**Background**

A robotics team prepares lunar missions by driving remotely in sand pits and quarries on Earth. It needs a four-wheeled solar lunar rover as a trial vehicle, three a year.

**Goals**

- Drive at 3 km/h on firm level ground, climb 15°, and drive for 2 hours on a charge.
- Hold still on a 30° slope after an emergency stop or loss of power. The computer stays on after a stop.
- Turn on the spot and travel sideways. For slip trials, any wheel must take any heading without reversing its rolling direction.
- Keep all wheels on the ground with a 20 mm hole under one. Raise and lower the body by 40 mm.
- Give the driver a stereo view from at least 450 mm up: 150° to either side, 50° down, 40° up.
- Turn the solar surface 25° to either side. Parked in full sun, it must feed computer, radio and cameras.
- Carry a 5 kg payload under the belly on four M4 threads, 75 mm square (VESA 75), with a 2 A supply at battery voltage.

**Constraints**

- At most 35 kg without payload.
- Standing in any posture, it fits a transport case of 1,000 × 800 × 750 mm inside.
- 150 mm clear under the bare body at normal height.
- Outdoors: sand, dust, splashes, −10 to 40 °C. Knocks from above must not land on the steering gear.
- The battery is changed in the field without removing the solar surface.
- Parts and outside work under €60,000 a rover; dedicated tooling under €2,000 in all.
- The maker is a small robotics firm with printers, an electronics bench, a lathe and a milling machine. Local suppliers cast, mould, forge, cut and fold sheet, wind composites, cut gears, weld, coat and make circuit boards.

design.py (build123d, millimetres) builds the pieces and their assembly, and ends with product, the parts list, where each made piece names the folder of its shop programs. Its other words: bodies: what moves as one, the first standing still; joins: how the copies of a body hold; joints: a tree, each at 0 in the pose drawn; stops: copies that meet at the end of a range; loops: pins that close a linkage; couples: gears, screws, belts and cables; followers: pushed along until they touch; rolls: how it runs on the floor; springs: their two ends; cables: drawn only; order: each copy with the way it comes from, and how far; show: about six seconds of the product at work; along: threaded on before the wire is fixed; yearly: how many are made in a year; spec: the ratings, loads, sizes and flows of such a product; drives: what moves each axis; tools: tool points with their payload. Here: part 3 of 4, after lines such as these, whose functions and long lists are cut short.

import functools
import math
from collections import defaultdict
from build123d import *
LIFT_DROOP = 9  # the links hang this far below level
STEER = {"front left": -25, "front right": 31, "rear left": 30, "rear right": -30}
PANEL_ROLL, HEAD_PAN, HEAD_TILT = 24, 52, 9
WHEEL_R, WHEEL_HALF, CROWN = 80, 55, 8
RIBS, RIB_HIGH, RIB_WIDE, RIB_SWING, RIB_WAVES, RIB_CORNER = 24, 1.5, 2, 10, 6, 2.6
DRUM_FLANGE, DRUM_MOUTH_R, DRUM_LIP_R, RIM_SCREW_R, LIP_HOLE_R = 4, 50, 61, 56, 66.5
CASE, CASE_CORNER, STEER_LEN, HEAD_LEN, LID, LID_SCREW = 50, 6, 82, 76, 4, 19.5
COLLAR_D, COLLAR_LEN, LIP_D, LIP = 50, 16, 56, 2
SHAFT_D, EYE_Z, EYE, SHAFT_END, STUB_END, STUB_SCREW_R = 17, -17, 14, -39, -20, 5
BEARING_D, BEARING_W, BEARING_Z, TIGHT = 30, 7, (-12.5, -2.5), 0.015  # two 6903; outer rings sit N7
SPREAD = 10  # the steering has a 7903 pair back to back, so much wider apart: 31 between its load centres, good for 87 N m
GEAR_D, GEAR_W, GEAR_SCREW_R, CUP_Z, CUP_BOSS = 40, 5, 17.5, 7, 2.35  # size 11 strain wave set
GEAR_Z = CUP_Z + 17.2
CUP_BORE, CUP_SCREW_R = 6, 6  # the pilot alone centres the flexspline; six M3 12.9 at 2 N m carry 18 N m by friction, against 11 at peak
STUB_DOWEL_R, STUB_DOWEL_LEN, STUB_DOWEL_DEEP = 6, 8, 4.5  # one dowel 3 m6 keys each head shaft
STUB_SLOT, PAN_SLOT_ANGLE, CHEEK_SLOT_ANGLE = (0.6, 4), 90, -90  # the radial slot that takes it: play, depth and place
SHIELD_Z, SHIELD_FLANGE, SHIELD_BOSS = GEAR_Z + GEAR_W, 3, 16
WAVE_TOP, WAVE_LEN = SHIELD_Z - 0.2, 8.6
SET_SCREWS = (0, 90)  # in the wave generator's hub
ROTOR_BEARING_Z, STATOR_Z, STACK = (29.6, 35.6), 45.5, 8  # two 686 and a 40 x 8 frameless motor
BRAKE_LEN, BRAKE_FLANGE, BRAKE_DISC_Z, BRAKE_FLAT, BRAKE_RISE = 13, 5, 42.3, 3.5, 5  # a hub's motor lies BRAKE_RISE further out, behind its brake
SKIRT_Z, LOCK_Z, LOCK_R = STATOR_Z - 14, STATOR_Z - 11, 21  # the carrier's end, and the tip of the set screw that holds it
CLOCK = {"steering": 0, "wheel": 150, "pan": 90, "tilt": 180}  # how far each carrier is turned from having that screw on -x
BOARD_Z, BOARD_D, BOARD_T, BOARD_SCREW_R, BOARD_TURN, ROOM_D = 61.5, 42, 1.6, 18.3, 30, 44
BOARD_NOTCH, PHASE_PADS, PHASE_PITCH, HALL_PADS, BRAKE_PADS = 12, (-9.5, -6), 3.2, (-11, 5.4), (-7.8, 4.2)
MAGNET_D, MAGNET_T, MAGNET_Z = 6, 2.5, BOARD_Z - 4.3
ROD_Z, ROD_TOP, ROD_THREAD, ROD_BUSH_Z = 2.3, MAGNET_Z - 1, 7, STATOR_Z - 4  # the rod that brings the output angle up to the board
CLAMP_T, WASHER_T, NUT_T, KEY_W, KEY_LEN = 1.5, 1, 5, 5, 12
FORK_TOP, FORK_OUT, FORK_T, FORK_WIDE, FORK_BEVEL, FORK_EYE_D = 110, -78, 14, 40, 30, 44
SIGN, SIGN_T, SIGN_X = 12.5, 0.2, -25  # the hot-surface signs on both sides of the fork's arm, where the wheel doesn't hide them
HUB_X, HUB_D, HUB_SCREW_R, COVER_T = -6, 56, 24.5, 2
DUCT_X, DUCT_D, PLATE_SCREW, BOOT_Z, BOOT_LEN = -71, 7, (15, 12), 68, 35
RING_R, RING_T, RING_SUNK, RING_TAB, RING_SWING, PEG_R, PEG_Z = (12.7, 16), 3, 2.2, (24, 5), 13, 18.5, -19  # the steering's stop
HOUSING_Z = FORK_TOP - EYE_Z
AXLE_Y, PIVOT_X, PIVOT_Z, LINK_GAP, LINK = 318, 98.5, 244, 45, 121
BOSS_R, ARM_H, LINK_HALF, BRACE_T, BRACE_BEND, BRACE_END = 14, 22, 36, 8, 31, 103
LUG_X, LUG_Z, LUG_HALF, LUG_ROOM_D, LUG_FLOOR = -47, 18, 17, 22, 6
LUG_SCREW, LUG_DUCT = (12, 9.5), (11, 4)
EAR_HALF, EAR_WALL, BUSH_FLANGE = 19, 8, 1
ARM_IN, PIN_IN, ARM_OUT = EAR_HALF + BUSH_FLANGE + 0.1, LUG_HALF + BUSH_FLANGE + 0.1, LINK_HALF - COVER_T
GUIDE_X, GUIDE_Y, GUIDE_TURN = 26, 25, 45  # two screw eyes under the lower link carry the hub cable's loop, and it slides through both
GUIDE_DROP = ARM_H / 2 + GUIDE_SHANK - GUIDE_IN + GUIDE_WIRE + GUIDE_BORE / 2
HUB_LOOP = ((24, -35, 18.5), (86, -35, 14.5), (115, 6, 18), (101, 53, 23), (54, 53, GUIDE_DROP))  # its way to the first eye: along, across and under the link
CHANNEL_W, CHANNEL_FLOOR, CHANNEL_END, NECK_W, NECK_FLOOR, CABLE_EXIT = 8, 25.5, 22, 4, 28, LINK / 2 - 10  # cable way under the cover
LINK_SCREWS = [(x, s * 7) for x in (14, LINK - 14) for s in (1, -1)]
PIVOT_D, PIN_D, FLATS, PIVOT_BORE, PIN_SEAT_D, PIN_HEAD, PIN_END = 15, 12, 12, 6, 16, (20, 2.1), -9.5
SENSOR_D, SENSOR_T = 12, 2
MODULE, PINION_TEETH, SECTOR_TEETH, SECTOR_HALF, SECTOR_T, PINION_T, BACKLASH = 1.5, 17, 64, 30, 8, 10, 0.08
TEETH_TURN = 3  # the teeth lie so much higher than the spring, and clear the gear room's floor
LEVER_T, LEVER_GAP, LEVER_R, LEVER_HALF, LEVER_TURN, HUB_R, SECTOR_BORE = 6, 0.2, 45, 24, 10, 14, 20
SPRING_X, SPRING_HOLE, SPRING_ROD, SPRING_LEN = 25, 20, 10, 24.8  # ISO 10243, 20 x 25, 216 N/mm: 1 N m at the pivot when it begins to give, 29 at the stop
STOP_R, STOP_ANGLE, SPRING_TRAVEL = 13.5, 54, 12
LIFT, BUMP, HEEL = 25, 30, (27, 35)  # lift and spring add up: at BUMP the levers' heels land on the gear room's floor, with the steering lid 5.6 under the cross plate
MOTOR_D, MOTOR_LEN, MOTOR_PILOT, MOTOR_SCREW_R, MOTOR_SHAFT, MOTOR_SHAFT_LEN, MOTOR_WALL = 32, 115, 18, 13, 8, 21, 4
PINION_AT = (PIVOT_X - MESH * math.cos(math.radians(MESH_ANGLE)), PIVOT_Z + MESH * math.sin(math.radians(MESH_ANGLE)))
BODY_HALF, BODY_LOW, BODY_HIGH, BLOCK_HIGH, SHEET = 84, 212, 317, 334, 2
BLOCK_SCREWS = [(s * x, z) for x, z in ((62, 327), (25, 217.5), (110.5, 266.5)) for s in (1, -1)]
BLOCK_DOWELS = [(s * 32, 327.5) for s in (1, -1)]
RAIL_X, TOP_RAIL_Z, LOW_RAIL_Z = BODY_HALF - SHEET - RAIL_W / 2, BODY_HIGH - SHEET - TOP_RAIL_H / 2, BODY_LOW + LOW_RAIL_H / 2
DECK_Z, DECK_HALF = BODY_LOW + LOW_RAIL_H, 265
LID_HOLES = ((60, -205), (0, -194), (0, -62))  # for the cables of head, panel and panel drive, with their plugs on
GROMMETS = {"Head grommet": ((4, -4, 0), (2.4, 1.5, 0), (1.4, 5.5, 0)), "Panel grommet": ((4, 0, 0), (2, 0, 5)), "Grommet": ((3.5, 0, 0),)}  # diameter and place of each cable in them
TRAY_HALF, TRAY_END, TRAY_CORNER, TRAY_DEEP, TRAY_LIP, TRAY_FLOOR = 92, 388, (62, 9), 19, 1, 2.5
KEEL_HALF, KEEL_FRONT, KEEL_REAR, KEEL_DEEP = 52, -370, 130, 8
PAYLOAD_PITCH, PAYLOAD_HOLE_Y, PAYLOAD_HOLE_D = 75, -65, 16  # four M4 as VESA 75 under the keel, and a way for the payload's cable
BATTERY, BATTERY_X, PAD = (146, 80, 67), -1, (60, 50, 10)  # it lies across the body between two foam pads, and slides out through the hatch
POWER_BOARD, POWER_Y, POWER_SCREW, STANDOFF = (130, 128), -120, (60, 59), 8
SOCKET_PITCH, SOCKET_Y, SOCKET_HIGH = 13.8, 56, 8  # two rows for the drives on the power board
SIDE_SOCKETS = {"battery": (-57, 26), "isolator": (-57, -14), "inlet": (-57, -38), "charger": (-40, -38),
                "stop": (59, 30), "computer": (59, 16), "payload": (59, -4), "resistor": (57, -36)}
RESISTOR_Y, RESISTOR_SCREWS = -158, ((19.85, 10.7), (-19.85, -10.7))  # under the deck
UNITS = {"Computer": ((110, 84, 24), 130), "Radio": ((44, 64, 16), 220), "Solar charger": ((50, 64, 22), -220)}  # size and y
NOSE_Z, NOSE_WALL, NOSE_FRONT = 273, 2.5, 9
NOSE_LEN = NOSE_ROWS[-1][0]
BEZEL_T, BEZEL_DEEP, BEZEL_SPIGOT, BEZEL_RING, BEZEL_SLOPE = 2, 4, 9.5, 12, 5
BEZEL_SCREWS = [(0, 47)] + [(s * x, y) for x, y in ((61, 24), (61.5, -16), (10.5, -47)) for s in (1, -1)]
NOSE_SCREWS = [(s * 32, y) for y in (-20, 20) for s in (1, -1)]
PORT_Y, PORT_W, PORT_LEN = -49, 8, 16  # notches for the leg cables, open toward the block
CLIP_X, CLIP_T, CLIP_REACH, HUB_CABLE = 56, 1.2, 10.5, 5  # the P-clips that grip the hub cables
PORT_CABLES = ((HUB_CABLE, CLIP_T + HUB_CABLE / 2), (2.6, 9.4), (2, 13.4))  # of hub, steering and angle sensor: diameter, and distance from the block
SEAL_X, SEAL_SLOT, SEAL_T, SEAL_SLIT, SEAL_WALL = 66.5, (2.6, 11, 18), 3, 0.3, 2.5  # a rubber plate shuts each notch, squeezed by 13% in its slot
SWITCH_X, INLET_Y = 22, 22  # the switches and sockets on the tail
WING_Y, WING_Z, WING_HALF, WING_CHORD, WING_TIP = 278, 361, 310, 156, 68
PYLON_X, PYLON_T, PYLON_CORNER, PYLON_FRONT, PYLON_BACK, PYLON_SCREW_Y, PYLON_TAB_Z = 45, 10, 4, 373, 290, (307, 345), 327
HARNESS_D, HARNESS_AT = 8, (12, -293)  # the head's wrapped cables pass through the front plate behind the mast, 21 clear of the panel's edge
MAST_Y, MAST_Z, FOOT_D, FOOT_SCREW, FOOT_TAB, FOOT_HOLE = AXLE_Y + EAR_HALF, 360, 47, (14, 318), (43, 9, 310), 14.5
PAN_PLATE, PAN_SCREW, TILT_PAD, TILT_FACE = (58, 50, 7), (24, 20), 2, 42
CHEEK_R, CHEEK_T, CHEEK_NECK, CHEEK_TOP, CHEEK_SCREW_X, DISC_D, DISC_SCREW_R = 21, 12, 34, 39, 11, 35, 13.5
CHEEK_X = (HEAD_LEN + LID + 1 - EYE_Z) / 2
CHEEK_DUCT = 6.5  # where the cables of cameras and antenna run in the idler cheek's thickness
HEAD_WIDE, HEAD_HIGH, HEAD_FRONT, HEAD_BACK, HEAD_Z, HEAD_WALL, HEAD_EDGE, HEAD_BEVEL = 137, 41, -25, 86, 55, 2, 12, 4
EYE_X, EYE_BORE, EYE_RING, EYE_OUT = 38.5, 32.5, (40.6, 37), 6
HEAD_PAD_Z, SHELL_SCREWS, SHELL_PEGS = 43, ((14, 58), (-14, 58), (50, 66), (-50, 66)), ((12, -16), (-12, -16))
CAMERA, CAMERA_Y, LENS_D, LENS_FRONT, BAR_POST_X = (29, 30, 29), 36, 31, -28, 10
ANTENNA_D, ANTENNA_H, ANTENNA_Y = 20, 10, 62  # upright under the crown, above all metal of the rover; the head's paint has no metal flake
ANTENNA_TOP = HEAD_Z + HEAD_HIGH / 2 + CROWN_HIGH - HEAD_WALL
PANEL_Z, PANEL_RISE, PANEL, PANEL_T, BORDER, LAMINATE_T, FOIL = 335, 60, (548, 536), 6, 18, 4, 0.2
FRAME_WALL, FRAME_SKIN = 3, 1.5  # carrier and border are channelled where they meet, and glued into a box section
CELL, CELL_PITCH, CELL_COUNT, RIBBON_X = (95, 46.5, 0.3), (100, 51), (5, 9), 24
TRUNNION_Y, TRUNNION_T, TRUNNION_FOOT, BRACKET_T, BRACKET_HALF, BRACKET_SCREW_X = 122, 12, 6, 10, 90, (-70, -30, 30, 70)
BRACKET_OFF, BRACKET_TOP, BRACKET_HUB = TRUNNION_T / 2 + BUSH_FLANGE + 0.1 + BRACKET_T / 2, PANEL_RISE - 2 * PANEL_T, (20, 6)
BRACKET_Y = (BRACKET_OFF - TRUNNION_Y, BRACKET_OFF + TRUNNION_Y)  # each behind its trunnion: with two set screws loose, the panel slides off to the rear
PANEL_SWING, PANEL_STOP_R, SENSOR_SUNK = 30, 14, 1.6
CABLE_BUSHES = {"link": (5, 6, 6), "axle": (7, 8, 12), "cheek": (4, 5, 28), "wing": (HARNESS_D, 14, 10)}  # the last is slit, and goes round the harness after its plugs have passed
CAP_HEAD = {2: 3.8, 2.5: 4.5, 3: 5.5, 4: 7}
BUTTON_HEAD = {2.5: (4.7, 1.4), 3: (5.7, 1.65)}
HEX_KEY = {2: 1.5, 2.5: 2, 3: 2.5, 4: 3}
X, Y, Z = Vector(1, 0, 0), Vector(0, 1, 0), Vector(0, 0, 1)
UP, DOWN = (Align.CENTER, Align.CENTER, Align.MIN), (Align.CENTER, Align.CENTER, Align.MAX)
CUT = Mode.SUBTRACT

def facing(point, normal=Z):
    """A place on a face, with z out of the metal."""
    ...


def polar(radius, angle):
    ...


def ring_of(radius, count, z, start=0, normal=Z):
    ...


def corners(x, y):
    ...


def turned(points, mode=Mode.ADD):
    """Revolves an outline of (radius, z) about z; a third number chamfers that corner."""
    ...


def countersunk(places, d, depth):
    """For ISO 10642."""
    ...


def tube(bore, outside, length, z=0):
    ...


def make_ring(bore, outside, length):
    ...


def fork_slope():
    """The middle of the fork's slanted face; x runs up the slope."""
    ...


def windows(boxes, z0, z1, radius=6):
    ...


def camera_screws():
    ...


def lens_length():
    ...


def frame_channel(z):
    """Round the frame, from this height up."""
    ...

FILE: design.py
def make_panel_carrier():
    x1, y1 = PANEL[0] / 2 - BORDER - 8, PANEL[1] / 2 - BORDER - 8
    with BuildPart() as carrier:
        Box(*PANEL, PANEL_T, align=UP)
        rows = ((-y1, BRACKET_Y[0] - 8), (BRACKET_Y[0] + 8, BRACKET_Y[1] - 8), (BRACKET_Y[1] + 8, y1))
        windows([(x0, x, y0, y) for x0, x in ((-95, 95), (105, x1)) for y0, y in rows], 0, PANEL_T, 12)
        frame_channel(FRAME_SKIN)
        countersunk([facing((x, y, PANEL_T)) for y in BRACKET_Y for x in BRACKET_SCREW_X], 4, PANEL_T)
    return carrier.part


def make_panel_border():
    with BuildPart() as border:
        Box(*PANEL, PANEL_T, align=UP)
        Box(PANEL[0] - 2 * BORDER, PANEL[1] - 2 * BORDER, PANEL_T, align=UP, mode=CUT)
        frame_channel(0)
    return border.part


def make_edge_foil():
    with BuildPart() as foil:
        Box(PANEL[0] + 2 * FOIL, PANEL[1] + 2 * FOIL, 2 * PANEL_T + FOIL, align=DOWN)
        Box(*PANEL, 2 * PANEL_T, align=DOWN, mode=CUT)
        Box(PANEL[0] - 2 * BORDER, PANEL[1] - 2 * BORDER, 3 * PANEL_T, align=DOWN, mode=CUT)
    return foil.part


def make_laminate():
    with BuildPart() as laminate:
        Box(PANEL[0] - 2 * BORDER - 1, PANEL[1] - 2 * BORDER - 1, LAMINATE_T, align=UP)
        with Locations((0, LID_HOLES[1][1], 0)):  # junction box
            Box(40, 30, 12, align=DOWN)
    return laminate.part


def make_cell_string():
    with BuildPart() as string:
        with BuildSketch() as cells:
            with GridLocations(1, CELL_PITCH[1], 1, CELL_COUNT[1]):
                Rectangle(*CELL[:2])
            chamfer(cells.vertices(), 2.5)
            with Locations((RIBBON_X, 0), (-RIBBON_X, 0)):
                Rectangle(1.2, CELL_PITCH[1] * (CELL_COUNT[1] - 1))
        extrude(amount=CELL[2])
    return string.part


def make_ribbon():
    with BuildPart() as ribbon:
        Box(1.5, CELL_PITCH[1] * CELL_COUNT[1] - 5, 0.2, align=UP)
    return ribbon.part


def make_block(x, y, z):
    with BuildPart() as block:
        Box(x, y, z, align=UP)
    return block.part


def make_disc(d, thick):
    with BuildPart() as disc:
        Cylinder(d / 2, thick, align=UP)
    return disc.part

def make_antenna():
    with BuildPart() as puck:
        turned([(0, 0), (ANTENNA_D / 2, 0), (ANTENNA_D / 2, ANTENNA_H, 1), (0, ANTENNA_H)])
    return puck.part


def make_cable_bush(where):
    bore, outside, length = CABLE_BUSHES[where]
    return make_ring(bore, outside + 0.04, length)


def make_insert():
    with BuildPart() as insert:
        tube(2.5, 3.5, 4, -4)
    return insert.part


def make_plug():
    with BuildPart() as plug:
        Cylinder(2.52, 2, align=DOWN)
    return plug.part


def screw_size(name):
    """Standard, diameter and length, from a name such as ISO4762 M3x8."""
    standard, size = name.split()[:2]
    return standard, *map(float, size[1:].split("x"))


def make_screw(name):
    standard, d, length = screw_size(name)
    shank = [(0, -length), (d / 2, -length, 0.12 * d)]
    with BuildPart() as screw:
        if standard == "ISO4762":
            top, key = d, HEX_KEY[d]
            turned([*shank, (d / 2, 0), (CAP_HEAD[d] / 2, 0), (CAP_HEAD[d] / 2, d, 0.1 * d), (0, d)])
        elif standard == "ISO7380":
            (wide, top), key = BUTTON_HEAD[d], 0.65 * d
            turned([*shank, (d / 2, 0), (wide / 2, 0), (wide / 2, 0.15 * top), (0.4 * wide, 0.65 * top), (0.25 * wide, top), (0, top)])
        elif standard == "ISO10642":
            top, key = 0, 0.63 * d
            turned([*shank, (d / 2, -0.62 * d), (1.12 * d, 0), (0, 0)])
        else:
            top, key = 0, 0.45 * d
            turned([*shank, (d / 2, 0), (0, 0)])
        with BuildSketch(Plane.XY.offset(top)):
            RegularPolygon(key / 2, 6, major_radius=False)
        extrude(amount=-0.4 * d, mode=CUT)
    return screw.part


# ======== Where every copy lies, what it moves with, and when it goes in
PLACES, BODIES, JOINS = defaultdict(list), defaultdict(list, frame=[]), []
JOINTS, LOOPS, COUPLES, FOLLOWERS, DRIVES, SPRINGS, STOPS, CABLES, WHEELS = [], [], [], [], [], [], [], [], []
WHERE = {}
BODY = Pos(0, 0, WHEEL_R + HOUSING_Z + LUG_Z + LINK * math.sin(math.radians(LIFT_DROOP)) - PIVOT_Z)
FLIP = Rot(180, 0, 0)
SOCKET_Z, OVER_BATTERY = DECK_Z + STANDOFF + BOARD_T + SOCKET_HIGH, DECK_Z + BATTERY[2] + 9
OVER_BOARD, PLUG_X = BOARD_Z + BOARD_T + 2, 9  # where leads cross a joint board, and the mouth of its socket, which faces the middle
UPRIGHT = Rot(90, 0, 0)  # stands a flat piece up: its y becomes the height, its z points to -y


def copy(name, place, body="frame"):
    PLACES[name].append(place)
    label = f"{name}-{len(PLACES[name])}"
    BODIES[body].append(label)
    WHERE[label] = place
    return label


def spot(place, x=0, y=0, z=0):
    return [round(v, 4) for v in (place * Pos(x, y, z)).position]


def heading(place, way=Z):
    return [round(v, 6) for v in (place * Pos(way)).position - place.position]


def put(copies, place, way=Z, travel=40):
    return {"put": [copies] if isinstance(copies, str) else list(copies), "from": heading(place, way), "travel": travel}


def fit(name, place, body="frame", way=Z, travel=40, to=None, by="press"):
    """One copy and its step; to: the copy that it is joined to."""
    label = copy(name, place, body)
    if to:
        JOINS.append([label, to, by])
    return put(label, place, way, travel)


def fitted(step):
    return step["put"][0]


def cable_bush(where, place, body, seat, way=Z):
    _, outside, length = CABLE_BUSHES[where]
    return fit(f"Cable bush {outside:g}x{length:g}", place, body, way, length + 6, to=fitted(seat))


def screws(size, places, body="frame", travel=None):
    return put([copy("Screw " + size, place, body) for place in places], places[0], Z, travel or screw_size(size)[2] + 10)


def group(name, steps, place, way=Z, travel=40):
    return [{"group": name, "steps": steps}, put("@" + name, place, way, travel)]


def bearing(size, place, seat, seat_body, shaft, shaft_body, way, travel=30):
    """seat and shaft: the copies that its rings are pressed into and onto; without a seat the outer ring slides."""
    outer, inner = copy(f"Bearing {size} outer ring", place, seat_body), copy(f"Bearing {size} inner ring", place, shaft_body)
    JOINS.extend([ring, fitted(mate), "press"] for ring, mate in ((outer, seat), (inner, shaft)) if mate)
    return put([outer, inner], place, way, travel)


def hinge(name, on, moves, place, way=Z, **more):
    JOINTS.append({"name": name, "type": "hinge", "on": on, "moves": moves, "at": spot(place), "axis": heading(place, way), **more})


def via(body, place, *points, bend=40):
    """Corners of a cable's way, and the largest radius by which they are rounded."""
    return [(body, Vector(spot(place, *p)), bend) for p in points]


def rounded(line):
    ways = [(b[1] - a[1]).normalized() for a, b in zip(line, line[1:])]
    runs = [(b[1] - a[1]).length for a, b in zip(line, line[1:])]
    wanted = [0, *(corner[2] * math.tan(math.radians(a.get_angle(b)) / 2) for corner, a, b in zip(line[1:], ways, ways[1:])), 0]
    share = [min(1, run / (a + b + 1)) for run, a, b in zip(runs, wanted, wanted[1:])]
    through = [(line[0][0], line[0][1], ways[0])]
    for k, (body, at, _) in enumerate(line[1:-1], 1):
        cut = wanted[k] * min(share[k - 1], share[k])
        through += [(body, at - ways[k - 1] * cut, ways[k - 1]), (body, at + ways[k] * cut, ways[k])] if cut > 0.2 else [(body, at, ways[k])]
    return [*through, (line[-1][0], line[-1][1], ways[-1])]


def cable(d, *lines):
    """From one line to the next it spans free."""
    CABLES.append({"d": d, "finish": "black rubber", "through": [[body, spot(Pos(at)), heading(Pos(), way)] for line in lines for body, at, way in rounded(line)]})


def from_board(end, slot, high):
    """From a socket of the power board toward one end of the body; slots count outward from the middle, along x of `end`."""
    front, x = heading(end, Y)[1] > 0, math.copysign(abs(slot) - 0.5, slot) * SOCKET_PITCH
    y = AXLE_Y + (POWER_Y if front else -POWER_Y) - SOCKET_Y
    rise = [(x, y, high)] if front else [(x, y, OVER_BATTERY), (x, AXLE_Y - 100, OVER_BATTERY), (x, AXLE_Y - 155, high)]
    return via("frame", end, (x, y, SOCKET_Z), *rise, bend=16)


def through_lid(name, k, high):
    """The diameter of a grommet's cable, and its straight way down from this height."""
    (x, y), (d, dx, dy) = LID_HOLES[list(GROMMETS).index(name)], GROMMETS[name][k]
    return d, via("frame", BODY, (x + dx, y + dy, high), (x + dx, y + dy, BODY_HIGH - 19), bend=3.2 * d)


def board_place(at, kind):
    """The frame of a drive's board, whose notch lies on -x."""
    return at * Pos(0, 0, {"steering": SPREAD, "wheel": BRAKE_RISE}.get(kind, 0)) * Rot(0, 0, CLOCK[kind] + BOARD_TURN)


def drive_unit(joint, kind, at, out, fixed, moving, way, **more):
    """Fills a housing at `at` with gear, motor and board. out: the same place, turned with the output."""
    steering, wheel, rotor = kind == "steering", kind == "wheel", joint + " rotor"
    ratio, rating = (50, (3.5, 8.3, 720)) if wheel else (100, (5, 11, 60))
    spread = Pos(0, 0, SPREAD if steering else 0)
    core, cup_place, board = at * spread, out * spread, board_place(at, kind)
    carrier_place = board * Rot(0, 0, -BOARD_TURN)

    # Output: bearings, shaft and flexspline in the collar
    collar = fit({"steering": "Steering collar", "tilt": "Tilt collar"}.get(kind, "Collar"), at, fixed)
    shaft = fit({"steering": "Steering shaft", "wheel": "Output shaft"}.get(kind, "Head shaft"), out, moving, travel=70)
    lower, upper = (bearing(7903 if steering else 6903, place * Pos(0, 0, z), collar, fixed, shaft, moving, side) for place, z, side in zip((at, core), BEARING_Z, (-Z, Z)))
    cup = fit(f"Flexspline {ratio}", cup_place * Pos(0, 0, GEAR_Z), moving)
    output = [collar, lower, fit("Steering spacer" if steering else "Bearing spacer", out * Pos(0, 0, BEARING_Z[0] + BEARING_W), moving), upper, shaft,
              fit("Lip seal", at * Pos(0, 0, 0.2 - COLLAR_LEN), fixed, -Z, to=fitted(collar)), fit("Seal sleeve", out, moving, -Z),
              cup, fit("Clamp ring", cup_place * Pos(0, 0, CUP_Z + CUP_BOSS), moving),
              screws("ISO4762 M3x8 12.9", [cup_place * p for p in ring_of(CUP_SCREW_R, 6, CUP_Z + CUP_BOSS + CLAMP_T)], moving, 30)]
    if steering:
        output.append(fit("Stop peg", at * Pos(PEG_R, 0, PEG_Z), fixed, -Z, to=fitted(collar)))
    elif not wheel:
        output.append(fit("Flange dowel", out * Pos(0, -STUB_DOWEL_R, STUB_END + STUB_DOWEL_DEEP - STUB_DOWEL_LEN), moving, -Z, to=fitted(shaft)))

    # Rotor: each bearing is pressed on by its inner ring, while its outer ring is free
    spindle = fit("Hub rotor shaft" if wheel else "Rotor shaft", core, rotor)
    magnets = fit("Motor rotor", board * Pos(0, 0, STATOR_Z), rotor, to=fitted(spindle), by="glue")
    if wheel:
        extras = [fit("Encoder magnet", board * Pos(0, 0, MAGNET_Z), rotor, to=fitted(spindle), by="glue"), put([copy("Brake", core, fixed), copy("Brake disc", core, rotor)], at, -Z)]
        encoder = []
    else:
        extras = [fit("Rod bush", core * Pos(0, 0, ROD_BUSH_Z), rotor, to=fitted(spindle))]
        output.append(fit("Encoder rod", cup_place * Pos(0, 0, ROD_Z), moving, to=fitted(shaft), by="glue"))
        holder = fit("Magnet holder", cup_place * Pos(0, 0, MAGNET_Z), moving)
        encoder = group(joint + " magnet", [holder, fit("Encoder magnet", cup_place * Pos(0, 0, MAGNET_Z), moving, to=fitted(holder), by="glue")], at)
    near, far = (bearing(686, core * Pos(0, 0, z), None, fixed, spindle, rotor, -Z) for z in ROTOR_BEARING_Z)
    wave = fit(f"Wave generator {ratio}", core * Pos(0, 0, WAVE_TOP), rotor, -Z)
    set_screws = [screws("ISO4026 M2x4", [core * Rot(0, 0, angle) * facing((6.2, 0, WAVE_TOP - WAVE_LEN + 1.8), X)], rotor) for angle in SET_SCREWS]
    motor = [spindle, magnets, *extras, far, fit("Rotor shim", core * Pos(0, 0, ROTOR_BEARING_Z[0] + 5), rotor, -Z), fit("Bearing shield", core, fixed, -Z), near, wave, *set_screws]

    # Stator and board: one cartridge, wired on the bench
    carrier = fit("Board carrier", carrier_place, fixed)
    stator = [copy(name, board * Pos(0, 0, STATOR_Z), fixed) for name in ("Motor stator", "Motor windings")]
    JOINS.append([stator[0], fitted(carrier), "glue"])
    cartridge = [carrier, put(stator, at, -Z), fit("Joint board", board * Pos(0, 0, BOARD_Z), fixed),
                 screws("ISO4762 M2x4", [board * p for p in ring_of(BOARD_SCREW_R, 2, BOARD_Z + BOARD_T, 90)], fixed)]
    leads = [((-16.6, 1.2 * k - 2.9), (PHASE_PADS[0], PHASE_PADS[1] + PHASE_PITCH * k)) for k in (-1, 0, 1)] + [((-16.6, 3.4), HALL_PADS)]  # three phases and the Hall sensors
    for start, pad in leads:
        cable(1.1, via(fixed, board, (*start, STATOR_Z + STACK + 4.6), (*start, OVER_BOARD + 1), (*pad, OVER_BOARD + 1), (*pad, BOARD_Z + BOARD_T)))
    for s in (1, -1) if wheel else ():
        brake_z, pad = SKIRT_Z - 1, (BRAKE_PADS[0], BRAKE_PADS[1] + s)
        cable(0.8, via(fixed, board, (-19.9, s, brake_z), (-23, s, brake_z), (-23, s, OVER_BOARD), (*pad, OVER_BOARD), (*pad, BOARD_Z + BOARD_T)))

    hinge(joint, fixed, moving, at, way, **more)
    hinge(rotor, fixed, rotor, at, way)
    COUPLES.append({"follows": rotor, "drive": joint, "ratio": -ratio, "between": [fitted(wave), fitted(cup)], "unit": True})
    DRIVES.append({"joint": joint, "by": [stator[0], fitted(magnets)], **dict(zip(("rated", "peak", "speed"), rating)), "brake": wheel})
    return [*group(joint + " output", output, at, -Z, 55),
            fit(f"Circular spline {ratio}", core * Pos(0, 0, GEAR_Z), fixed, travel=70),
            *group(joint + " motor", motor, at, Z, 70),
            screws("ISO4762 M2.5x30" if wheel else "ISO4762 M2.5x25", [core * p for p in ring_of(GEAR_SCREW_R, 6, SHIELD_Z + SHIELD_FLANGE + BRAKE_FLANGE * wheel, 30)], fixed, 80),
            *encoder, *group(joint + " stator", cartridge, at, Z, 50),
            screws("ISO4026 M3x4", [carrier_place * facing((-LOCK_R - 4, 0, LOCK_Z), -X)], fixed)]


def lid_screws(place, body):
    return screws("ISO10642 M2.5x8", [place * Pos(x, y, LID) for x, y in corners(LID_SCREW, LID_SCREW)], body)


def shaft_key(out, body):
    return fit("Key", out * Pos(SHAFT_D / 2 - 3, 0, EYE_Z - EYE / 2 + 0.5), body, X, 20)


def shaft_nut(out, body):
    return [fit("Lock washer", out * Pos(0, 0, EYE_Z - EYE - WASHER_T), body, -Z), fit("Shaft nut", out * Pos(0, 0, EYE_Z - EYE - WASHER_T - NUT_T), body, -Z)]


def gearmotor(face, out, fixed, moving, travel):
    """A gearmotor with its face at `face`, behind a wall of MOTOR_WALL."""
    parts = [copy("Gearmotor", face, fixed), copy("Gearmotor shaft", out, moving)]
    return parts, [put(parts, face, -Z, travel), screws("ISO10642 M3x8", [face * p for p in ring_of(MOTOR_SCREW_R, 4, MOTOR_WALL, 45)], fixed, 40)]


def leg(name, corner, end):
    """One corner, with x outward. Gives the steps on the bare end block, those before its cover goes on, and those that hang the leg."""
    upright, fork, wheel, sector, pinion = (f"{name} {part}" for part in ("upright", "fork", "wheel", "sector", "pinion"))
    upper, lower = f"{name} upper link", f"{name} lower link"
    links = {upper: corner * Pos(PIVOT_X, 0, PIVOT_Z + LINK_GAP) * Rot(0, LIFT_DROOP, 0), lower: corner * Pos(PIVOT_X, 0, PIVOT_Z) * Rot(0, LIFT_DROOP, 0) * FLIP}
    reach, sag = polar(LINK, LIFT_DROOP)
    case = corner * Pos(PIVOT_X + reach - LUG_X, 0, PIVOT_Z - sag - LUG_Z)
    steered = case * Rot(0, 0, STEER[name])
    axle = steered * Pos(0, 0, -HOUSING_Z)
    hub, rim = axle * Pos(HUB_X, 0, 0) * Rot(0, -90, 0), axle * Rot(0, 90, 0) * Rot(0, 0, 180)
    left = 1 if heading(corner, X)[0] > 0 else -1

    # Hub drive, fork and wheel
    hub_steps = [fit("Hub barrel", hub, fork), *drive_unit(wheel, "wheel", hub, hub, fork, wheel, -left * Z)]
    drum = fit("Tread drum", rim, wheel)
    WHEELS.append([wheel, fitted(drum)])
    wheel_steps = [drum, fit("Wheel dish", rim, wheel, -Z, 120), screws("ISO10642 M2x8", [rim * p for p in ring_of(RIM_SCREW_R, RIBS, WHEEL_HALF)], wheel)]
    cover, plate = hub * Pos(0, 0, HUB_X - FORK_OUT), axle * fork_slope()
    housing, arm = fit("Steering housing", case, upright), fit("Fork", axle, fork)
    ring = fit("Stop ring", axle * Pos(0, 0, FORK_TOP - RING_SUNK), f"{name} stop ring")
    signs = [fit("Hot sign", axle * Location(Plane((SIGN_X, s * FORK_WIDE / 2, FORK_TOP - EYE / 2), -s * X, s * Y)), fork, travel=15, to=fitted(arm), by="glue") for s in (1, -1)]
    steps = [housing,
             *drive_unit(f"{name} steering", "steering", case, steered, upright, fork, Z, range=[-180 - STEER[name], 180 - STEER[name]]),
             fit("Steering lid", case * Pos(0, 0, STEER_LEN), upright), lid_screws(case * Pos(0, 0, STEER_LEN), upright),
             fit("Duct plug", case * facing((LUG_X - BOSS_R + 2, -LUG_DUCT[0], LUG_Z + LINK_GAP + LUG_DUCT[1]), -X), upright, to=fitted(housing)),
             shaft_key(steered, fork), *group(fork, [arm, ring, *signs], axle, -Z), *shaft_nut(steered, fork),
             *group(f"{name} hub", hub_steps, hub, -Z, 30),
             fit("Hub cover", cover, fork), screws("ISO7380 M2.5x20", [cover * p for p in ring_of(HUB_SCREW_R, 4, COVER_T, 45)], fork),
             fit("Cable plate", plate, fork, travel=10), screws("ISO10642 M2x6", [plate * Pos(x, y, COVER_T) for x, y in corners(*PLATE_SCREW)], fork),
             fit("Cable boot", axle * Pos(DUCT_X, 0, BOOT_Z), fork, travel=25, to=fitted(arm), by="glue"),
             shaft_key(hub, wheel), *group(wheel, wheel_steps, rim, Z, 100), *shaft_nut(hub, wheel)]
    hinge(f"{name} stop ring", fork, f"{name} stop ring", axle, range=[-RING_SWING, RING_SWING])
    FOLLOWERS.append({"joint": f"{name} stop ring", "between": [fitted(ring), f"Stop peg-{len(PLACES['Stop peg'])}"], "pushed": True})
    STOPS.extend({"joint": f"{name} stop ring", "at": s * RING_SWING, "between": [fitted(ring), fitted(arm)]} for s in (1, -1))

    # Links on the housing's lugs; in `across`, z points to the link's straight arm
    hang, bushes = [], {1: [], -1: []}
    for (body, place), z, turn in zip(links.items(), (LUG_Z + LINK_GAP, LUG_Z), (Rot(0, 0, 0), FLIP)):
        across, lug = place * Rot(-90, 0, 0), case * Pos(LUG_X, 0, z) * turn * Rot(-90, 0, 0)
        outer, lug_cover = across * Pos(LINK, 0, 0), lug * FLIP * Pos(0, 0, LUG_HALF - COVER_T)
        link = fit("Link", place, body)
        pin = fit("Outer pin", outer, body, travel=50, to=fitted(link))
        washer, lining = fit("Thrust washer", outer * Pos(0, 0, PIN_IN), body, -Z), cable_bush("link", across * Pos(CABLE_EXIT, 0, ARM_IN), body, link)
        eyes = [fit("Cable eye", place * Pos(GUIDE_X, s * GUIDE_Y, GUIDE_DROP) * Rot(0, 0, s * GUIDE_TURN), body, travel=15) for s in (1, -1) if body == lower]
        steps += [fit("Bush 12", lug * Pos(0, 0, LUG_HALF), upright, to=fitted(housing)),
                  fit("Bush 12", lug * FLIP * Pos(0, 0, LUG_FLOOR), upright, to=fitted(housing)),
                  *group(body, [link, pin, washer, lining, *eyes], across, Z, 30),
                  fit("Circlip", outer * Pos(0, 0, -LUG_FLOOR - BUSH_FLANGE - 1.1), body, -Z, 15, to=fitted(pin), by="snap")]
        if body == lower:
            steps.append(fit("Angle sensor", outer * Pos(0, 0, PIN_END - SENSOR_T), body, -Z, 15, to=fitted(pin), by="glue"))
        lid = fit("Lug cover", lug_cover, upright)
        steps += group(f"{name} magnet", [lid, fit("Encoder magnet", lug_cover * Pos(0, 0, -MAGNET_T), upright, -Z, to=fitted(lid), by="glue")], lug_cover, Z, 15) if body == lower else [lid]
        steps.append(screws("ISO10642 M2x6", [lug_cover * Pos(LUG_SCREW[0], s * LUG_SCREW[1], COVER_T) for s in (1, -1)], upright))
        shaft, link_cover = fit("Pivot shaft", across, body), across * Pos(0, 0, ARM_OUT)
        key = fit("Key", across * Rot(0, 0, -90) * Pos(PIVOT_D / 2 - 3, 0, (ARM_IN + ARM_OUT) / 2), body, X, 20)
        hang += [fit("Link cap", across * FLIP * Pos(0, 0, ARM_OUT), body, travel=15, to=fitted(link)),
                 *group(f"{body} shaft", [shaft, key], across, Z, 70),
                 fit("Link cover", link_cover, body, travel=15), screws("ISO10642 M2x6", [link_cover * Pos(x, y, COVER_T) for x, y in LINK_SCREWS], body)]
        for size, side in (("Bush 15", across), ("Bush 12", across * FLIP)):
            outward = 1 if Vector(heading(side)).dot(Vector(heading(end, -Y))) > 0 else -1
            bushes[outward].append((size, side * Pos(0, 0, EAR_HALF)))

    # Lift drive: the sector turns freely on the hub of one lever, and moves both through the spring
    mesh = corner * Pos(PIVOT_X, 0, PIVOT_Z) * Rot(0, LIFT_DROOP + LEVER_TURN, 0) * Rot(0, 0, 180) * UPRIGHT
    teeth = mesh * Rot(0, 0, TEETH_TURN)
    face = end * Pos(math.copysign(PINION_AT[0], Vector(heading(corner, X)).dot(Vector(heading(end, X)))), EAR_HALF - EAR_WALL + MOTOR_WALL, PINION_AT[1]) * UPRIGHT
    out = Location(Plane(face.position, heading(teeth, X), heading(face)))
    motor, motor_steps = gearmotor(face, out, "frame", pinion, 30)
    small = fit("Pinion", out * Pos(0, 0, EAR_HALF - EAR_WALL + MOTOR_WALL - PINION_T / 2), pinion, to=motor[1], by="glue")
    bushes[1].append(("Bush 15", out * Pos(0, 0, 2 * (EAR_HALF - EAR_WALL) + MOTOR_WALL) * FLIP))
    back = SECTOR_T / 2 + LEVER_GAP + LEVER_T
    inner = fit("Hub lever", mesh * Pos(0, 0, -back), lower)
    stops = [fit("Stop pin", mesh * Pos(*polar(STOP_R, s * STOP_ANGLE), -10), lower, to=fitted(inner)) for s in (1, -1)]
    large = fit("Sector", teeth * Pos(0, 0, -SECTOR_T / 2), sector)
    coil = mesh * Pos(SPRING_X, SPRING_LEN / 2, 0) * UPRIGHT
    spring = copy("Spring", coil, sector)
    pack = [inner, *stops, large, put(spring, mesh), fit("Spring lever", mesh * Pos(0, 0, back) * FLIP, lower, -Z, to=fitted(stops[0]), by="glue")]
    JOINS.append([fitted(pack[-1]), fitted(stops[1]), "glue"])
    hinge(f"{name} lift", "frame", sector, corner * Pos(PIVOT_X, 0, PIVOT_Z), -Y, range=[-LIFT, LIFT], after={f"{name} spring": 0})
    # The lift joint turns the sector; the link follows it through the spring joint, which gives only under load.
    # Above a lift of 18 the levers' heels end the spring's upward travel, before its own stop pins do
    hinge(f"{name} spring", sector, lower, corner * Pos(PIVOT_X, 0, PIVOT_Z), -Y, range=[-SPRING_TRAVEL, SPRING_TRAVEL])
    hinge(f"{name} knuckle", lower, upright, links[lower] * Pos(LINK, 0, 0), Y, after={f"{name} spring": 0})
    hinge(upper, "frame", upper, links[upper], -Y, after={f"{name} spring": 0})
    hinge(pinion, "frame", pinion, corner * Pos(PINION_AT[0], 0, PINION_AT[1]), -Y)
    LOOPS.append({"between": [upper, upright], "at": spot(links[upper], LINK), "axis": heading(corner, Y)})
    COUPLES.append({"follows": pinion, "drive": f"{name} lift", "ratio": -SECTOR_TEETH / PINION_TEETH, "between": [fitted(small), fitted(large)]})
    SPRINGS.append({"copy": spring, "from": [sector, spot(coil)], "to": [lower, spot(coil, z=SPRING_LEN)], "window": True})
    STOPS.extend({"joint": f"{name} spring", "at": s * SPRING_TRAVEL, "between": [fitted(stops[0]), fitted(large)]} for s in (1, -1))
    DRIVES.append({"joint": f"{name} lift", "by": motor, "rated": 24, "peak": 36, "speed": 12, "brake": True})

    # Cables are threaded through the leg on the bench. They lie in the shell's open notch, so that the leg unplugs and comes off with them
    s, top, low = math.copysign(1, Vector(heading(corner, X)).dot(Vector(heading(end, X)))), links[upper], links[lower]
    duct, channel, port_z = LUG_Z + LINK_GAP + LUG_DUCT[1] + 1, ARM_OUT - 2, NOSE_Z + PORT_Y
    (_, clipped), (steering_d, middle), (sensor_d, outermost) = ((d, -EAR_HALF - y) for d, y in PORT_CABLES)
    cable(steering_d, from_board(end, 3 * s, 284) + via("frame", end, (s * 10, 30, 284), (s * 10, middle, 262), (s * 40, middle, port_z), (s * 90, middle, port_z), (s * 104, middle, port_z + 4), bend=14)
          + via(lower, low, (36, 0, 16), (40, 0, -16), bend=9) + via(upper, top, (CABLE_EXIT - 1, 2, 0), (CABLE_EXIT - 1, channel, 0), (LINK + 1.4, channel, 0), (LINK - 1.4, -12.6, 0), bend=8)
          + via(upright, case, (LUG_X + 10, -LUG_DUCT[0], duct), (-20.5, -LUG_DUCT[0], duct), bend=8)
          + via(upright, board_place(case, "steering"), (-17, 1, OVER_BOARD + 1.5), (PLUG_X, 0, OVER_BOARD), bend=8))

    # Only the P-clip on the body and the boot in the fork grip the hub cable. Its loop pays out through the eyes as the fork steers, and springs open again
    hub_board = board_place(hub, "wheel")
    side = math.copysign(1, Vector(heading(low, Y)).dot(Vector(heading(end, Y))))
    loop = [*HUB_LOOP, (GUIDE_X - GUIDE_Y / math.tan(math.radians(GUIDE_TURN)), 0, GUIDE_DROP), (GUIDE_X, -GUIDE_Y, GUIDE_DROP)]
    cable(HUB_CABLE, from_board(end, 2 * s, 272) + via("frame", end, (s * 15, 50, 272), (s * 15, 0, 250), (s * 15, -42, 238), (s * 42, clipped, port_z), bend=16)
          + via("frame", end, (s * 96, clipped, port_z))
          + via(lower, low, *((x, side * y, z) for x, y, z in loop)),
          via(fork, axle, (DUCT_X, 0, BOOT_Z + BOOT_LEN), (DUCT_X, 0, 45), (DUCT_X - 1, 0, 26.5), bend=15))
    cable(2.6, via(fork, axle, (DUCT_X - 1, 0, 26.5)) + via(fork, hub_board, (-19, 0, OVER_BOARD), (PLUG_X, 0, OVER_BOARD), bend=8))  # its cores, out of their jacket
    cable(sensor_d, via(lower, low, (LINK, PIN_END, 0), (LINK, channel, 0), (CABLE_EXIT, channel, 0), (CABLE_EXIT, 12, 0), (38, 8, 17), bend=6.5)
          + via("frame", end, (s * 104, outermost, port_z + 4), (s * 90, outermost, port_z), (s * 40, outermost, port_z), (s * 5, outermost, 238), (s * 5, 25, 243), (s * 22, 60, 262), (s * 22, 146, 262), (s * 40, 146, 262), (s * 40, 130, 262), bend=9))
    clip = end * Pos(s * CLIP_X, -EAR_HALF, port_z) * Location(Plane((0, 0, 0), Z, -Y))
    hang += [fit("Cable clip", clip, travel=15), screws("ISO4762 M4x8", [clip * Pos(CLIP_REACH, 0, 2 * CLIP_T)])]
    cable(3.5, from_board(end, 4 * s, PINION_AT[1]) + via("frame", face, (0, 0, -MOTOR_LEN)))
    return motor_steps, bushes, [small, *group(f"{name} lever pack", pack, face, Z, 40)], [*group(f"{name} leg", steps, corner, X, 60), *hang]


def body_end(which, end):
    """An end block with its two legs; in `end`, -y points away from the body. Gives its steps for four stages of the build."""
    flat, front = end * UPRIGHT, which == "front"
    block, cover = fit("End block", flat), fit("Block cover", flat)
    legs = [leg(f"{which} {side}", end * Rot(0, 0, turn), end) for side, turn in zip(("left", "right") if front else ("right", "left"), (0, 180))]
    seated = lambda side, seat: [fit(size, place, to=fitted(seat), travel=15) for each in legs for size, place in each[1][side]]
    dowels = [fit("Block dowel", flat * Pos(x, y, EAR_HALF - EAR_WALL - 7), to=fitted(block)) for x, y in BLOCK_DOWELS]
    first = group(f"{which} block", [block, *seated(-1, block), *dowels, *legs[0][0], *legs[1][0]], flat, Z, 140)
    second = [screws("ISO4762 M4x12", [flat * Pos(s * RAIL_X, y, EAR_WALL - EAR_HALF - 4.2) for s in (1, -1) for y in (TOP_RAIL_Z, LOW_RAIL_Z)], travel=45),
              *legs[0][2], *legs[1][2], *group(f"{which} cover", [cover, *seated(1, cover)], flat),
              *(screws("ISO4762 M3x30", [flat * facing((x, y, 4.5 - EAR_HALF), -Z) for x, y in some], travel=far) for some, far in ((BLOCK_SCREWS[:2], 120), (BLOCK_SCREWS[2:], 40)))]
    outward = end * Rot(0, 0, 180) * Pos(0, -AXLE_Y, 0)
    pylons = [outward * Pos(s * PYLON_X, 0, 0) for s in (1, -1)]
    wing_steps = [fit(f"{which.capitalize()} cross plate", outward * Pos(0, WING_Y, WING_Z)), put([copy("Pylon", p) for p in pylons], outward, -Z),
                  screws("ISO4762 M3x25", [p * facing((0, y, BLOCK_HIGH + 6.5), -Z) for p in pylons for y in PYLON_SCREW_Y])]
    third = [*group(f"{which} cross plate", wing_steps, outward), screws("ISO4762 M4x16", [p * facing((0, PYLON_BACK, PYLON_TAB_Z), -Y) for p in pylons])]
    if front:
        third += [*mast(end), cable_bush("wing", BODY * Pos(*HARNESS_AT, WING_Z), "frame", wing_steps[0])]
    shell = flat * Pos(0, NOSE_Z, EAR_HALF)
    face, plate = shell * Pos(0, 0, NOSE_LEN), shell * Pos(0, 0, NOSE_LEN - BEZEL_DEEP - SHEET)
    nose = fit("Nose shell" if front else "Tail shell", shell)
    inserts = [fit("Insert", face * Pos(x, y, 0), to=fitted(nose), by="glue", travel=10) for x, y in BEZEL_SCREWS]
    seals = [fit("Port seal", shell * Pos(s * SEAL_X - SEAL_T / 2, PORT_Y, 0) * Location(Plane.YZ), way=-Y, travel=25, to=fitted(nose)) for s in (1, -1)]
    third += [*group(f"{which} shell", [nose, *inserts, *seals], shell, Z, 110), screws("ISO4762 M3x10", [shell * Pos(x, y, NOSE_WALL) for x, y in NOSE_SCREWS], travel=80)]
    if front:
        third.append(fit("Face plate", plate))
    else:
        switches = [fit("Switch plate", plate)]
        for s, name in ((1, "Stop button"), (-1, "Isolator")):
            switches += [fit(name, plate * Pos(s * SWITCH_X, 0, SHEET), travel=50), fit("Switch nut", plate * Pos(s * SWITCH_X, 0, -2.5), way=-Z)]
        for s, name in ((1, "Data socket"), (-1, "Charge socket")):
            switches += [fit(name, plate * Pos(0, s * INLET_Y, 0), way=-Z), fit("Socket nut", plate * Pos(0, s * INLET_Y, SHEET))]
        third += group("switches", switches, plate, Z, 60)
    third += [fit("Bezel", face), screws("ISO10642 M2.5x6", [face * Pos(x, y, BEZEL_T) for x, y in BEZEL_SCREWS])]
    return first, second, legs[0][3] + legs[1][3], third

def mast(end):
    """Pan drive, tilt drive and head."""
    base = end * Pos(0, -EAR_HALF, MAST_Z) * FLIP
    case = base * Pos(0, 0, -HEAD_LEN)
    panned = case * Rot(0, 0, -HEAD_PAN)
    plate = panned * Pos(0, 0, EYE_Z) * FLIP
    tilt_axis = plate * Pos(0, 0, PAN_PLATE[2] + TILT_PAD + CASE / 2)
    tilt_case = tilt_axis * Pos(TILT_FACE, 0, 0) * Rot(0, -90, 0) * Rot(0, 0, 180)
    head = tilt_axis * Pos(TILT_FACE - EYE_Z - CHEEK_X, 0, 0) * Rot(HEAD_TILT, 0, 0)
    left, right = (head * Location(Plane((s * CHEEK_X, 0, 0), s * Y, s * X)) for s in (1, -1))
    housing, tilt_housing = fit("Mast housing", case), fit("Tilt housing", tilt_case, "neck")
    lid = fit("Tilt lid", tilt_case * Pos(0, 0, HEAD_LEN), "neck")
    idler = fit("Idler cheek", right, "head")
    idler_bearing = bearing(6801, right * Pos(0, 0, 1), idler, "head", lid, "neck", Z)
    tilt_steps = [tilt_housing,
                  *drive_unit("head tilt", "tilt", tilt_case, left * Rot(0, 180, 0) * Pos(0, 0, -EYE_Z), "neck", "head", Z, range=[HEAD_TILT - 60, HEAD_TILT + 45]),
                  lid, cable_bush("axle", tilt_case * Pos(0, 0, HEAD_LEN - 1.5), "neck", lid), lid_screws(tilt_case * Pos(0, 0, HEAD_LEN), "neck"),
                  fit("Drive cheek", left, "head"), screws("ISO10642 M3x12", [left * p for p in ring_of(STUB_SCREW_R, 3, CHEEK_T - COVER_T, CHEEK_SLOT_ANGLE + 180)], "head"),
                  *group("idler cheek", [idler, idler_bearing, cable_bush("cheek", right * facing((0, CHEEK_TOP - CABLE_BUSHES["cheek"][2], CHEEK_DUCT), Y), "head", idler)], right)]
    for side in (left, right):
        tilt_steps += [fit("Cheek disc", side * Pos(0, 0, CHEEK_T - COVER_T), "head"), screws("ISO10642 M2.5x6", [side * p for p in ring_of(DISC_SCREW_R, 6, CHEEK_T)], "head")]

    bar_place = head * Pos(0, CAMERA_Y, HEAD_Z + CAMERA[2] / 2)
    cameras = [fit("Camera bar", bar_place, "head")]
    for s in (1, -1):
        mount = head * Pos(s * EYE_X, CAMERA_Y - CAMERA[1] / 2, HEAD_Z) * UPRIGHT
        unit = [copy("Camera", mount, "head"), copy("Lens barrel", mount, "head"), copy("Lens glass", mount * Pos(0, 0, lens_length() - 4), "head")]
        JOINS.append([unit[2], unit[1], "glue"])
        cameras.append(put(unit, head, -Z))
    cameras.append(screws("ISO10642 M2.5x6", [bar_place * Pos(x, y, SHEET) for x, y in camera_screws()], "head"))
    lower, upper = fit("Lower head shell", head, "head"), fit("Upper head shell", head, "head")
    antenna = fit("Antenna", head * Pos(0, ANTENNA_Y, ANTENNA_TOP) * FLIP, "head", to=fitted(upper), by="glue")
    bar_posts = [bar_place * Pos(s * BAR_POST_X, 0, 0) for s in (1, -1)]
    tilt_steps += [lower, screws("ISO4762 M3x10", [head * Pos(x, y, HEAD_PAD_Z) for x, y in corners(CHEEK_X + CHEEK_T / 2, CHEEK_SCREW_X)], "head", 30),
                   *(fit("Insert", p, "head", to=fitted(lower), by="glue") for p in bar_posts),
                   *group("cameras", cameras, head), screws("ISO10642 M2.5x6", [p * Pos(0, 0, SHEET) for p in bar_posts], "head"),
                   *group("upper shell", [upper, antenna, *(fit("Insert", head * facing((x, y, HEAD_Z), -Z), "head", to=fitted(upper), by="glue") for x, y in SHELL_SCREWS)], head),
                   screws("ISO4762 M2.5x8", [head * facing((x, y, HEAD_Z - 4), -Z) for x, y in SHELL_SCREWS], "head", 30)]
    steps = [housing,
             *drive_unit("head pan", "pan", case, panned, "frame", "neck", -Z, range=[-170 - HEAD_PAN, 170 - HEAD_PAN]),
             fit("Mast foot", base), lid_screws(base, "frame"),
             fit("Pan plate", plate, "neck"), screws("ISO10642 M3x10", [plate * p for p in ring_of(STUB_SCREW_R, 3, PAN_PLATE[2], PAN_SLOT_ANGLE + 180)], "neck"),
             *group("head", tilt_steps, plate), screws("ISO4762 M3x12", [plate * facing((x, y, 0), -Z) for x, y in corners(*PAN_SCREW)], "neck", 13)]
    cable(3.5, from_board(end, -1, 292) + via("frame", end, (-6.75, 0, 292), (0, -EAR_HALF - FOOT_HOLE, 292), bend=14)
          + via("frame", base, (0, FOOT_HOLE, 18), bend=11) + via("frame", board_place(case, "pan"), (-12, 0, OVER_BOARD + 4), (PLUG_X, 0, OVER_BOARD), bend=11))

    # The harness hangs round the mast and rises in a bight behind it, which pays out for the pan; the cross plate's bush grips it
    harness = (via("neck", tilt_case, (28, 0, HEAD_LEN), (39, 0, HEAD_LEN), (60, 0, HEAD_LEN + 11), bend=3 * HARNESS_D)
               + via("frame", BODY, (-34, -354, 398), (-39, -298, 370), (-36, -296, 432), (*HARNESS_AT, 432), (*HARNESS_AT, 338), (50, -226, 336), bend=3 * HARNESS_D))
    cable(HARNESS_D, harness)  # the spiral wrap round its three cables, drawn closed

    def from_head(side):
        """Down the idler cheek, and through the hollow axle; side: how far beside their middle."""
        return (via("head", head, (-59, 20, HEAD_Z), (-CHEEK_X - CHEEK_DUCT, -side, HEAD_Z), bend=8) + via("head", right, (side, 12, CHEEK_DUCT), (side, -1, 11), bend=7.5)
                + via("neck", tilt_case, (0, side, HEAD_LEN - 5), (13, side, HEAD_LEN - 5), (21, side, HEAD_LEN + 1), bend=7.5))

    radio = UNITS["Radio"][1] + UNITS["Radio"][0][1] / 2 - 6
    above = (via("neck", board_place(tilt_case, "tilt"), (PLUG_X, 0, OVER_BOARD), (-4, 0, OVER_BOARD + 1), bend=12) + via("neck", tilt_case, (17, 0, HEAD_LEN - 3), bend=12),
             via("head", head, (-EYE_X, CAMERA_Y + CAMERA[1] / 2, HEAD_Z), (-EYE_X, 59, HEAD_Z), (-60, 59, HEAD_Z), bend=8) + from_head(-0.7),
             via("head", head, (0, ANTENNA_Y + ANTENNA_D / 2, ANTENNA_TOP - 8), (0, 79, ANTENNA_TOP - 10), (-10, 79, HEAD_Z + 3), (-56, 74, HEAD_Z + 3), (-61, 59, HEAD_Z + 3), bend=6) + from_head(1.25))
    below = (from_board(end, 1, 285)[::-1],
             via("frame", BODY, (66, -100, OVER_BATTERY), (66, 60, OVER_BATTERY), (6, 94, 295), (6, 94, DECK_Z + SHEET + 20), bend=12),
             via("frame", BODY, (70, -100, OVER_BATTERY), (70, 170, OVER_BATTERY - 4), (0, radio, 288), (0, radio, DECK_Z + SHEET + 11), bend=12))
    for k, (start, finish) in enumerate(zip(above, below)):  # of tilt drive, cameras and antenna
        d, down = through_lid("Head grommet", k, 335)
        cable(d, start + harness + down + finish)
    cable(2.4, via("head", head, (EYE_X, CAMERA_Y + CAMERA[1] / 2, HEAD_Z), (EYE_X, 68, HEAD_Z + 6), (0, 70, HEAD_Z + 6), (8 - EYE_X, 68, HEAD_Z + 6), (8 - EYE_X, CAMERA_Y + CAMERA[1] / 2, HEAD_Z + 6), bend=8))
    return [*group("mast", steps, end, Z, 80), screws("ISO4762 M4x16", [base * facing((s * FOOT_SCREW[0], FOOT_TAB[1], MAST_Z - FOOT_SCREW[1]), Y) for s in (1, -1)])]


def solar_panel():
    axis = BODY * Pos(0, 0, PANEL_Z)
    rolled, rearward = axis * Rot(0, PANEL_ROLL, 0), Rot(0, 0, 180) * UPRIGHT
    front, rear = (axis * Pos(0, s * TRUNNION_Y, 0) * rearward for s in (-1, 1))
    brackets = [rolled * Pos(0, y, 0) * rearward for y in BRACKET_Y]
    face = rear * Pos(0, 0, TRUNNION_T / 2 - MOTOR_WALL)
    motor, motor_steps = gearmotor(face, Location(Plane(face.position, heading(rolled), heading(face))), "frame", "panel", 30)
    idler, sensor = fit("Idler trunnion", front), front * Pos(0, 0, SENSOR_SUNK - SENSOR_T - TRUNNION_T / 2)
    stop = fit("Panel stop", front * Pos(0, PANEL_STOP_R, TRUNNION_T / 2 - 8), to=fitted(idler))
    idler_steps = [idler, fit("Bush 8", front * Pos(0, 0, TRUNNION_T / 2), to=fitted(idler)), stop, fit("Angle sensor", sensor, way=-Z, to=fitted(idler), by="glue")]
    pin_place, hub = brackets[0] * Pos(0, 0, BRACKET_T / 2 + BRACKET_HUB[1] - 24), (BRACKET_T + BRACKET_HUB[1]) / 2
    set_screw = lambda bracket: screws("ISO4026 M3x6", [bracket * facing((MOTOR_SHAFT / 2 + 6, 0, hub), X)], "panel")
    under = rolled * Pos(0, 0, BRACKET_TOP)
    carrier, top = fit("Panel carrier", under, "panel"), under * Pos(0, 0, PANEL_T)
    arms, pin = [copy("Panel bracket", place, "panel") for place in brackets], fit("Trunnion pin", pin_place, "panel", -Z)
    columns = [(k - (CELL_COUNT[0] - 1) / 2) * CELL_PITCH[0] for k in range(CELL_COUNT[0])]
    module = [copy("Solar laminate", top, "panel"), *(copy("Cell string", top * Pos(x, 0, LAMINATE_T), "panel") for x in columns),
              *(copy("Tabbing ribbon", top * Pos(x + s * RIBBON_X, 0, LAMINATE_T + CELL[2]), "panel") for x in columns for s in (1, -1))]
    foil = copy("Edge foil", top * Pos(0, 0, PANEL_T), "panel")
    JOINS.extend([piece, fitted(carrier), "glue"] for piece in (module[0], foil))
    panel = [carrier, put(arms, rolled, -Z), screws("ISO10642 M4x12", [top * Pos(x, y, 0) for y in BRACKET_Y for x in BRACKET_SCREW_X], "panel"),
             pin, set_screw(brackets[0]), fit("Encoder magnet", pin_place * Pos(0, 0, -MAGNET_T), "panel", -Z, to=fitted(pin), by="glue"),
             fit("Panel border", top, "panel", to=fitted(carrier), by="glue"), put(module, top), {"put": [foil], "in_place": "wound"}]
    hinge("panel roll", "frame", "panel", axis, Y, range=[-PANEL_SWING - PANEL_ROLL, PANEL_SWING - PANEL_ROLL])
    STOPS.extend({"joint": "panel roll", "at": s * PANEL_SWING - PANEL_ROLL, "between": [arms[0], fitted(stop)]} for s in (1, -1))
    DRIVES.append({"joint": "panel roll", "by": motor, "rated": 8, "peak": 12, "speed": 5, "brake": True})
    solar_y = LID_HOLES[1][1]
    d, down = through_lid("Grommet", 0, PANEL_Z)
    cable(d, via("frame", face, (0, 0, -MOTOR_LEN)) + down + via("frame", BODY, *((SOCKET_PITCH / 2, POWER_Y + SOCKET_Y, z) for z in (275, SOCKET_Z)), bend=14))
    d, down = through_lid("Panel grommet", 0, 338)
    cable(d, via("panel", top, (0, solar_y, -12), (0, solar_y, -22), bend=14) + via("frame", BODY, (0, -246, 350), bend=14) + down + via("frame", BODY, (0, solar_y, DECK_Z + SHEET + 17)))
    d, down = through_lid("Panel grommet", 1, PANEL_Z)
    cable(d, via("frame", sensor, (0, 0, 0)) + down + via("frame", BODY, (-30, -150, OVER_BATTERY), (-30, 60, OVER_BATTERY), (0, 94, 295), (0, 94, DECK_Z + SHEET + 20), bend=9))
    return [*group("panel drive", [fit("Motor trunnion", rear), *motor_steps], axis), *group("panel idler", idler_steps, axis),
            screws("ISO4762 M4x16", [BODY * Pos(x, y, BODY_HIGH + TRUNNION_FOOT) for x, y in corners(RAIL_X, TRUNNION_Y)]),
            {"group": "panel", "steps": panel}, {"put": ["@panel"], "path": [[0, 20, 0], [0, 0, 250]]}, set_screw(brackets[1])]


def supply_cables():
    socket = lambda name, high: [(SIDE_SOCKETS[name][0], POWER_Y + SIDE_SOCKETS[name][1], z) for z in (SOCKET_Z, high)]
    unit = lambda name, x, end, high: [(x, UNITS[name][1] + end * (UNITS[name][0][1] / 2 - 6), z) for z in (high, DECK_Z + SHEET + UNITS[name][0][2] - 5)]
    plate = AXLE_Y + EAR_HALF + NOSE_LEN - BEZEL_DEEP
    switch, cups = plate - 36, plate - SHEET - 12
    cable(7, via("frame", BODY, *socket("battery", 290), (-57, -BATTERY[1] / 2, 290), bend=21))
    cable(7, via("frame", BODY, *socket("isolator", OVER_BATTERY), (-57, 190, OVER_BATTERY), (-12, 260, OVER_BATTERY), (-12, 325, 284), (SWITCH_X, switch, NOSE_Z), bend=24))
    cable(3, via("frame", BODY, *socket("stop", OVER_BATTERY), (59, 190, OVER_BATTERY), (12, 260, OVER_BATTERY), (12, 315, 294), (-SWITCH_X, switch, NOSE_Z), bend=24))
    cable(4, via("frame", BODY, *socket("inlet", 296), (-66, -110, OVER_BATTERY), (-66, 150, OVER_BATTERY), (-16, 190, 290), (0, 300, NOSE_Z - INLET_Y), (0, cups, NOSE_Z - INLET_Y), bend=14))
    cable(4, via("frame", BODY, *unit("Computer", 6, 1, NOSE_Z + INLET_Y)[::-1], (6, 340, NOSE_Z + INLET_Y), (0, cups, NOSE_Z + INLET_Y), bend=14))
    cable(4, via("frame", BODY, *socket("charger", 283), *unit("Solar charger", 0, -1, 283), bend=14))
    cable(3.5, via("frame", BODY, *socket("computer", 296), (52, -60, OVER_BATTERY), (52, 60, OVER_BATTERY), *unit("Computer", -6, -1, 300), bend=14))
    cable(3, via("frame", BODY, *socket("resistor", 280), (64, -196, 280), (64, -196, DECK_Z - 7.4), (50, RESISTOR_Y, DECK_Z - 7.4), (36, RESISTOR_Y, DECK_Z - 7.4), bend=10))
    keel = BODY_LOW - TRAY_DEEP - KEEL_DEEP  # the payload's lead lies ready behind the keel's plug
    cable(3, via("frame", BODY, *socket("payload", 290), (64.3, -204, 290), (64.3, -204, 206), (0, PAYLOAD_HOLE_Y - 30, 206), (0, PAYLOAD_HOLE_Y, 206), (0, PAYLOAD_HOLE_Y, keel), bend=10))
    cable(3.5, via("frame", BODY, *unit("Computer", 0, 1, 274)[::-1], *unit("Radio", 0, -1, 274), bend=14))
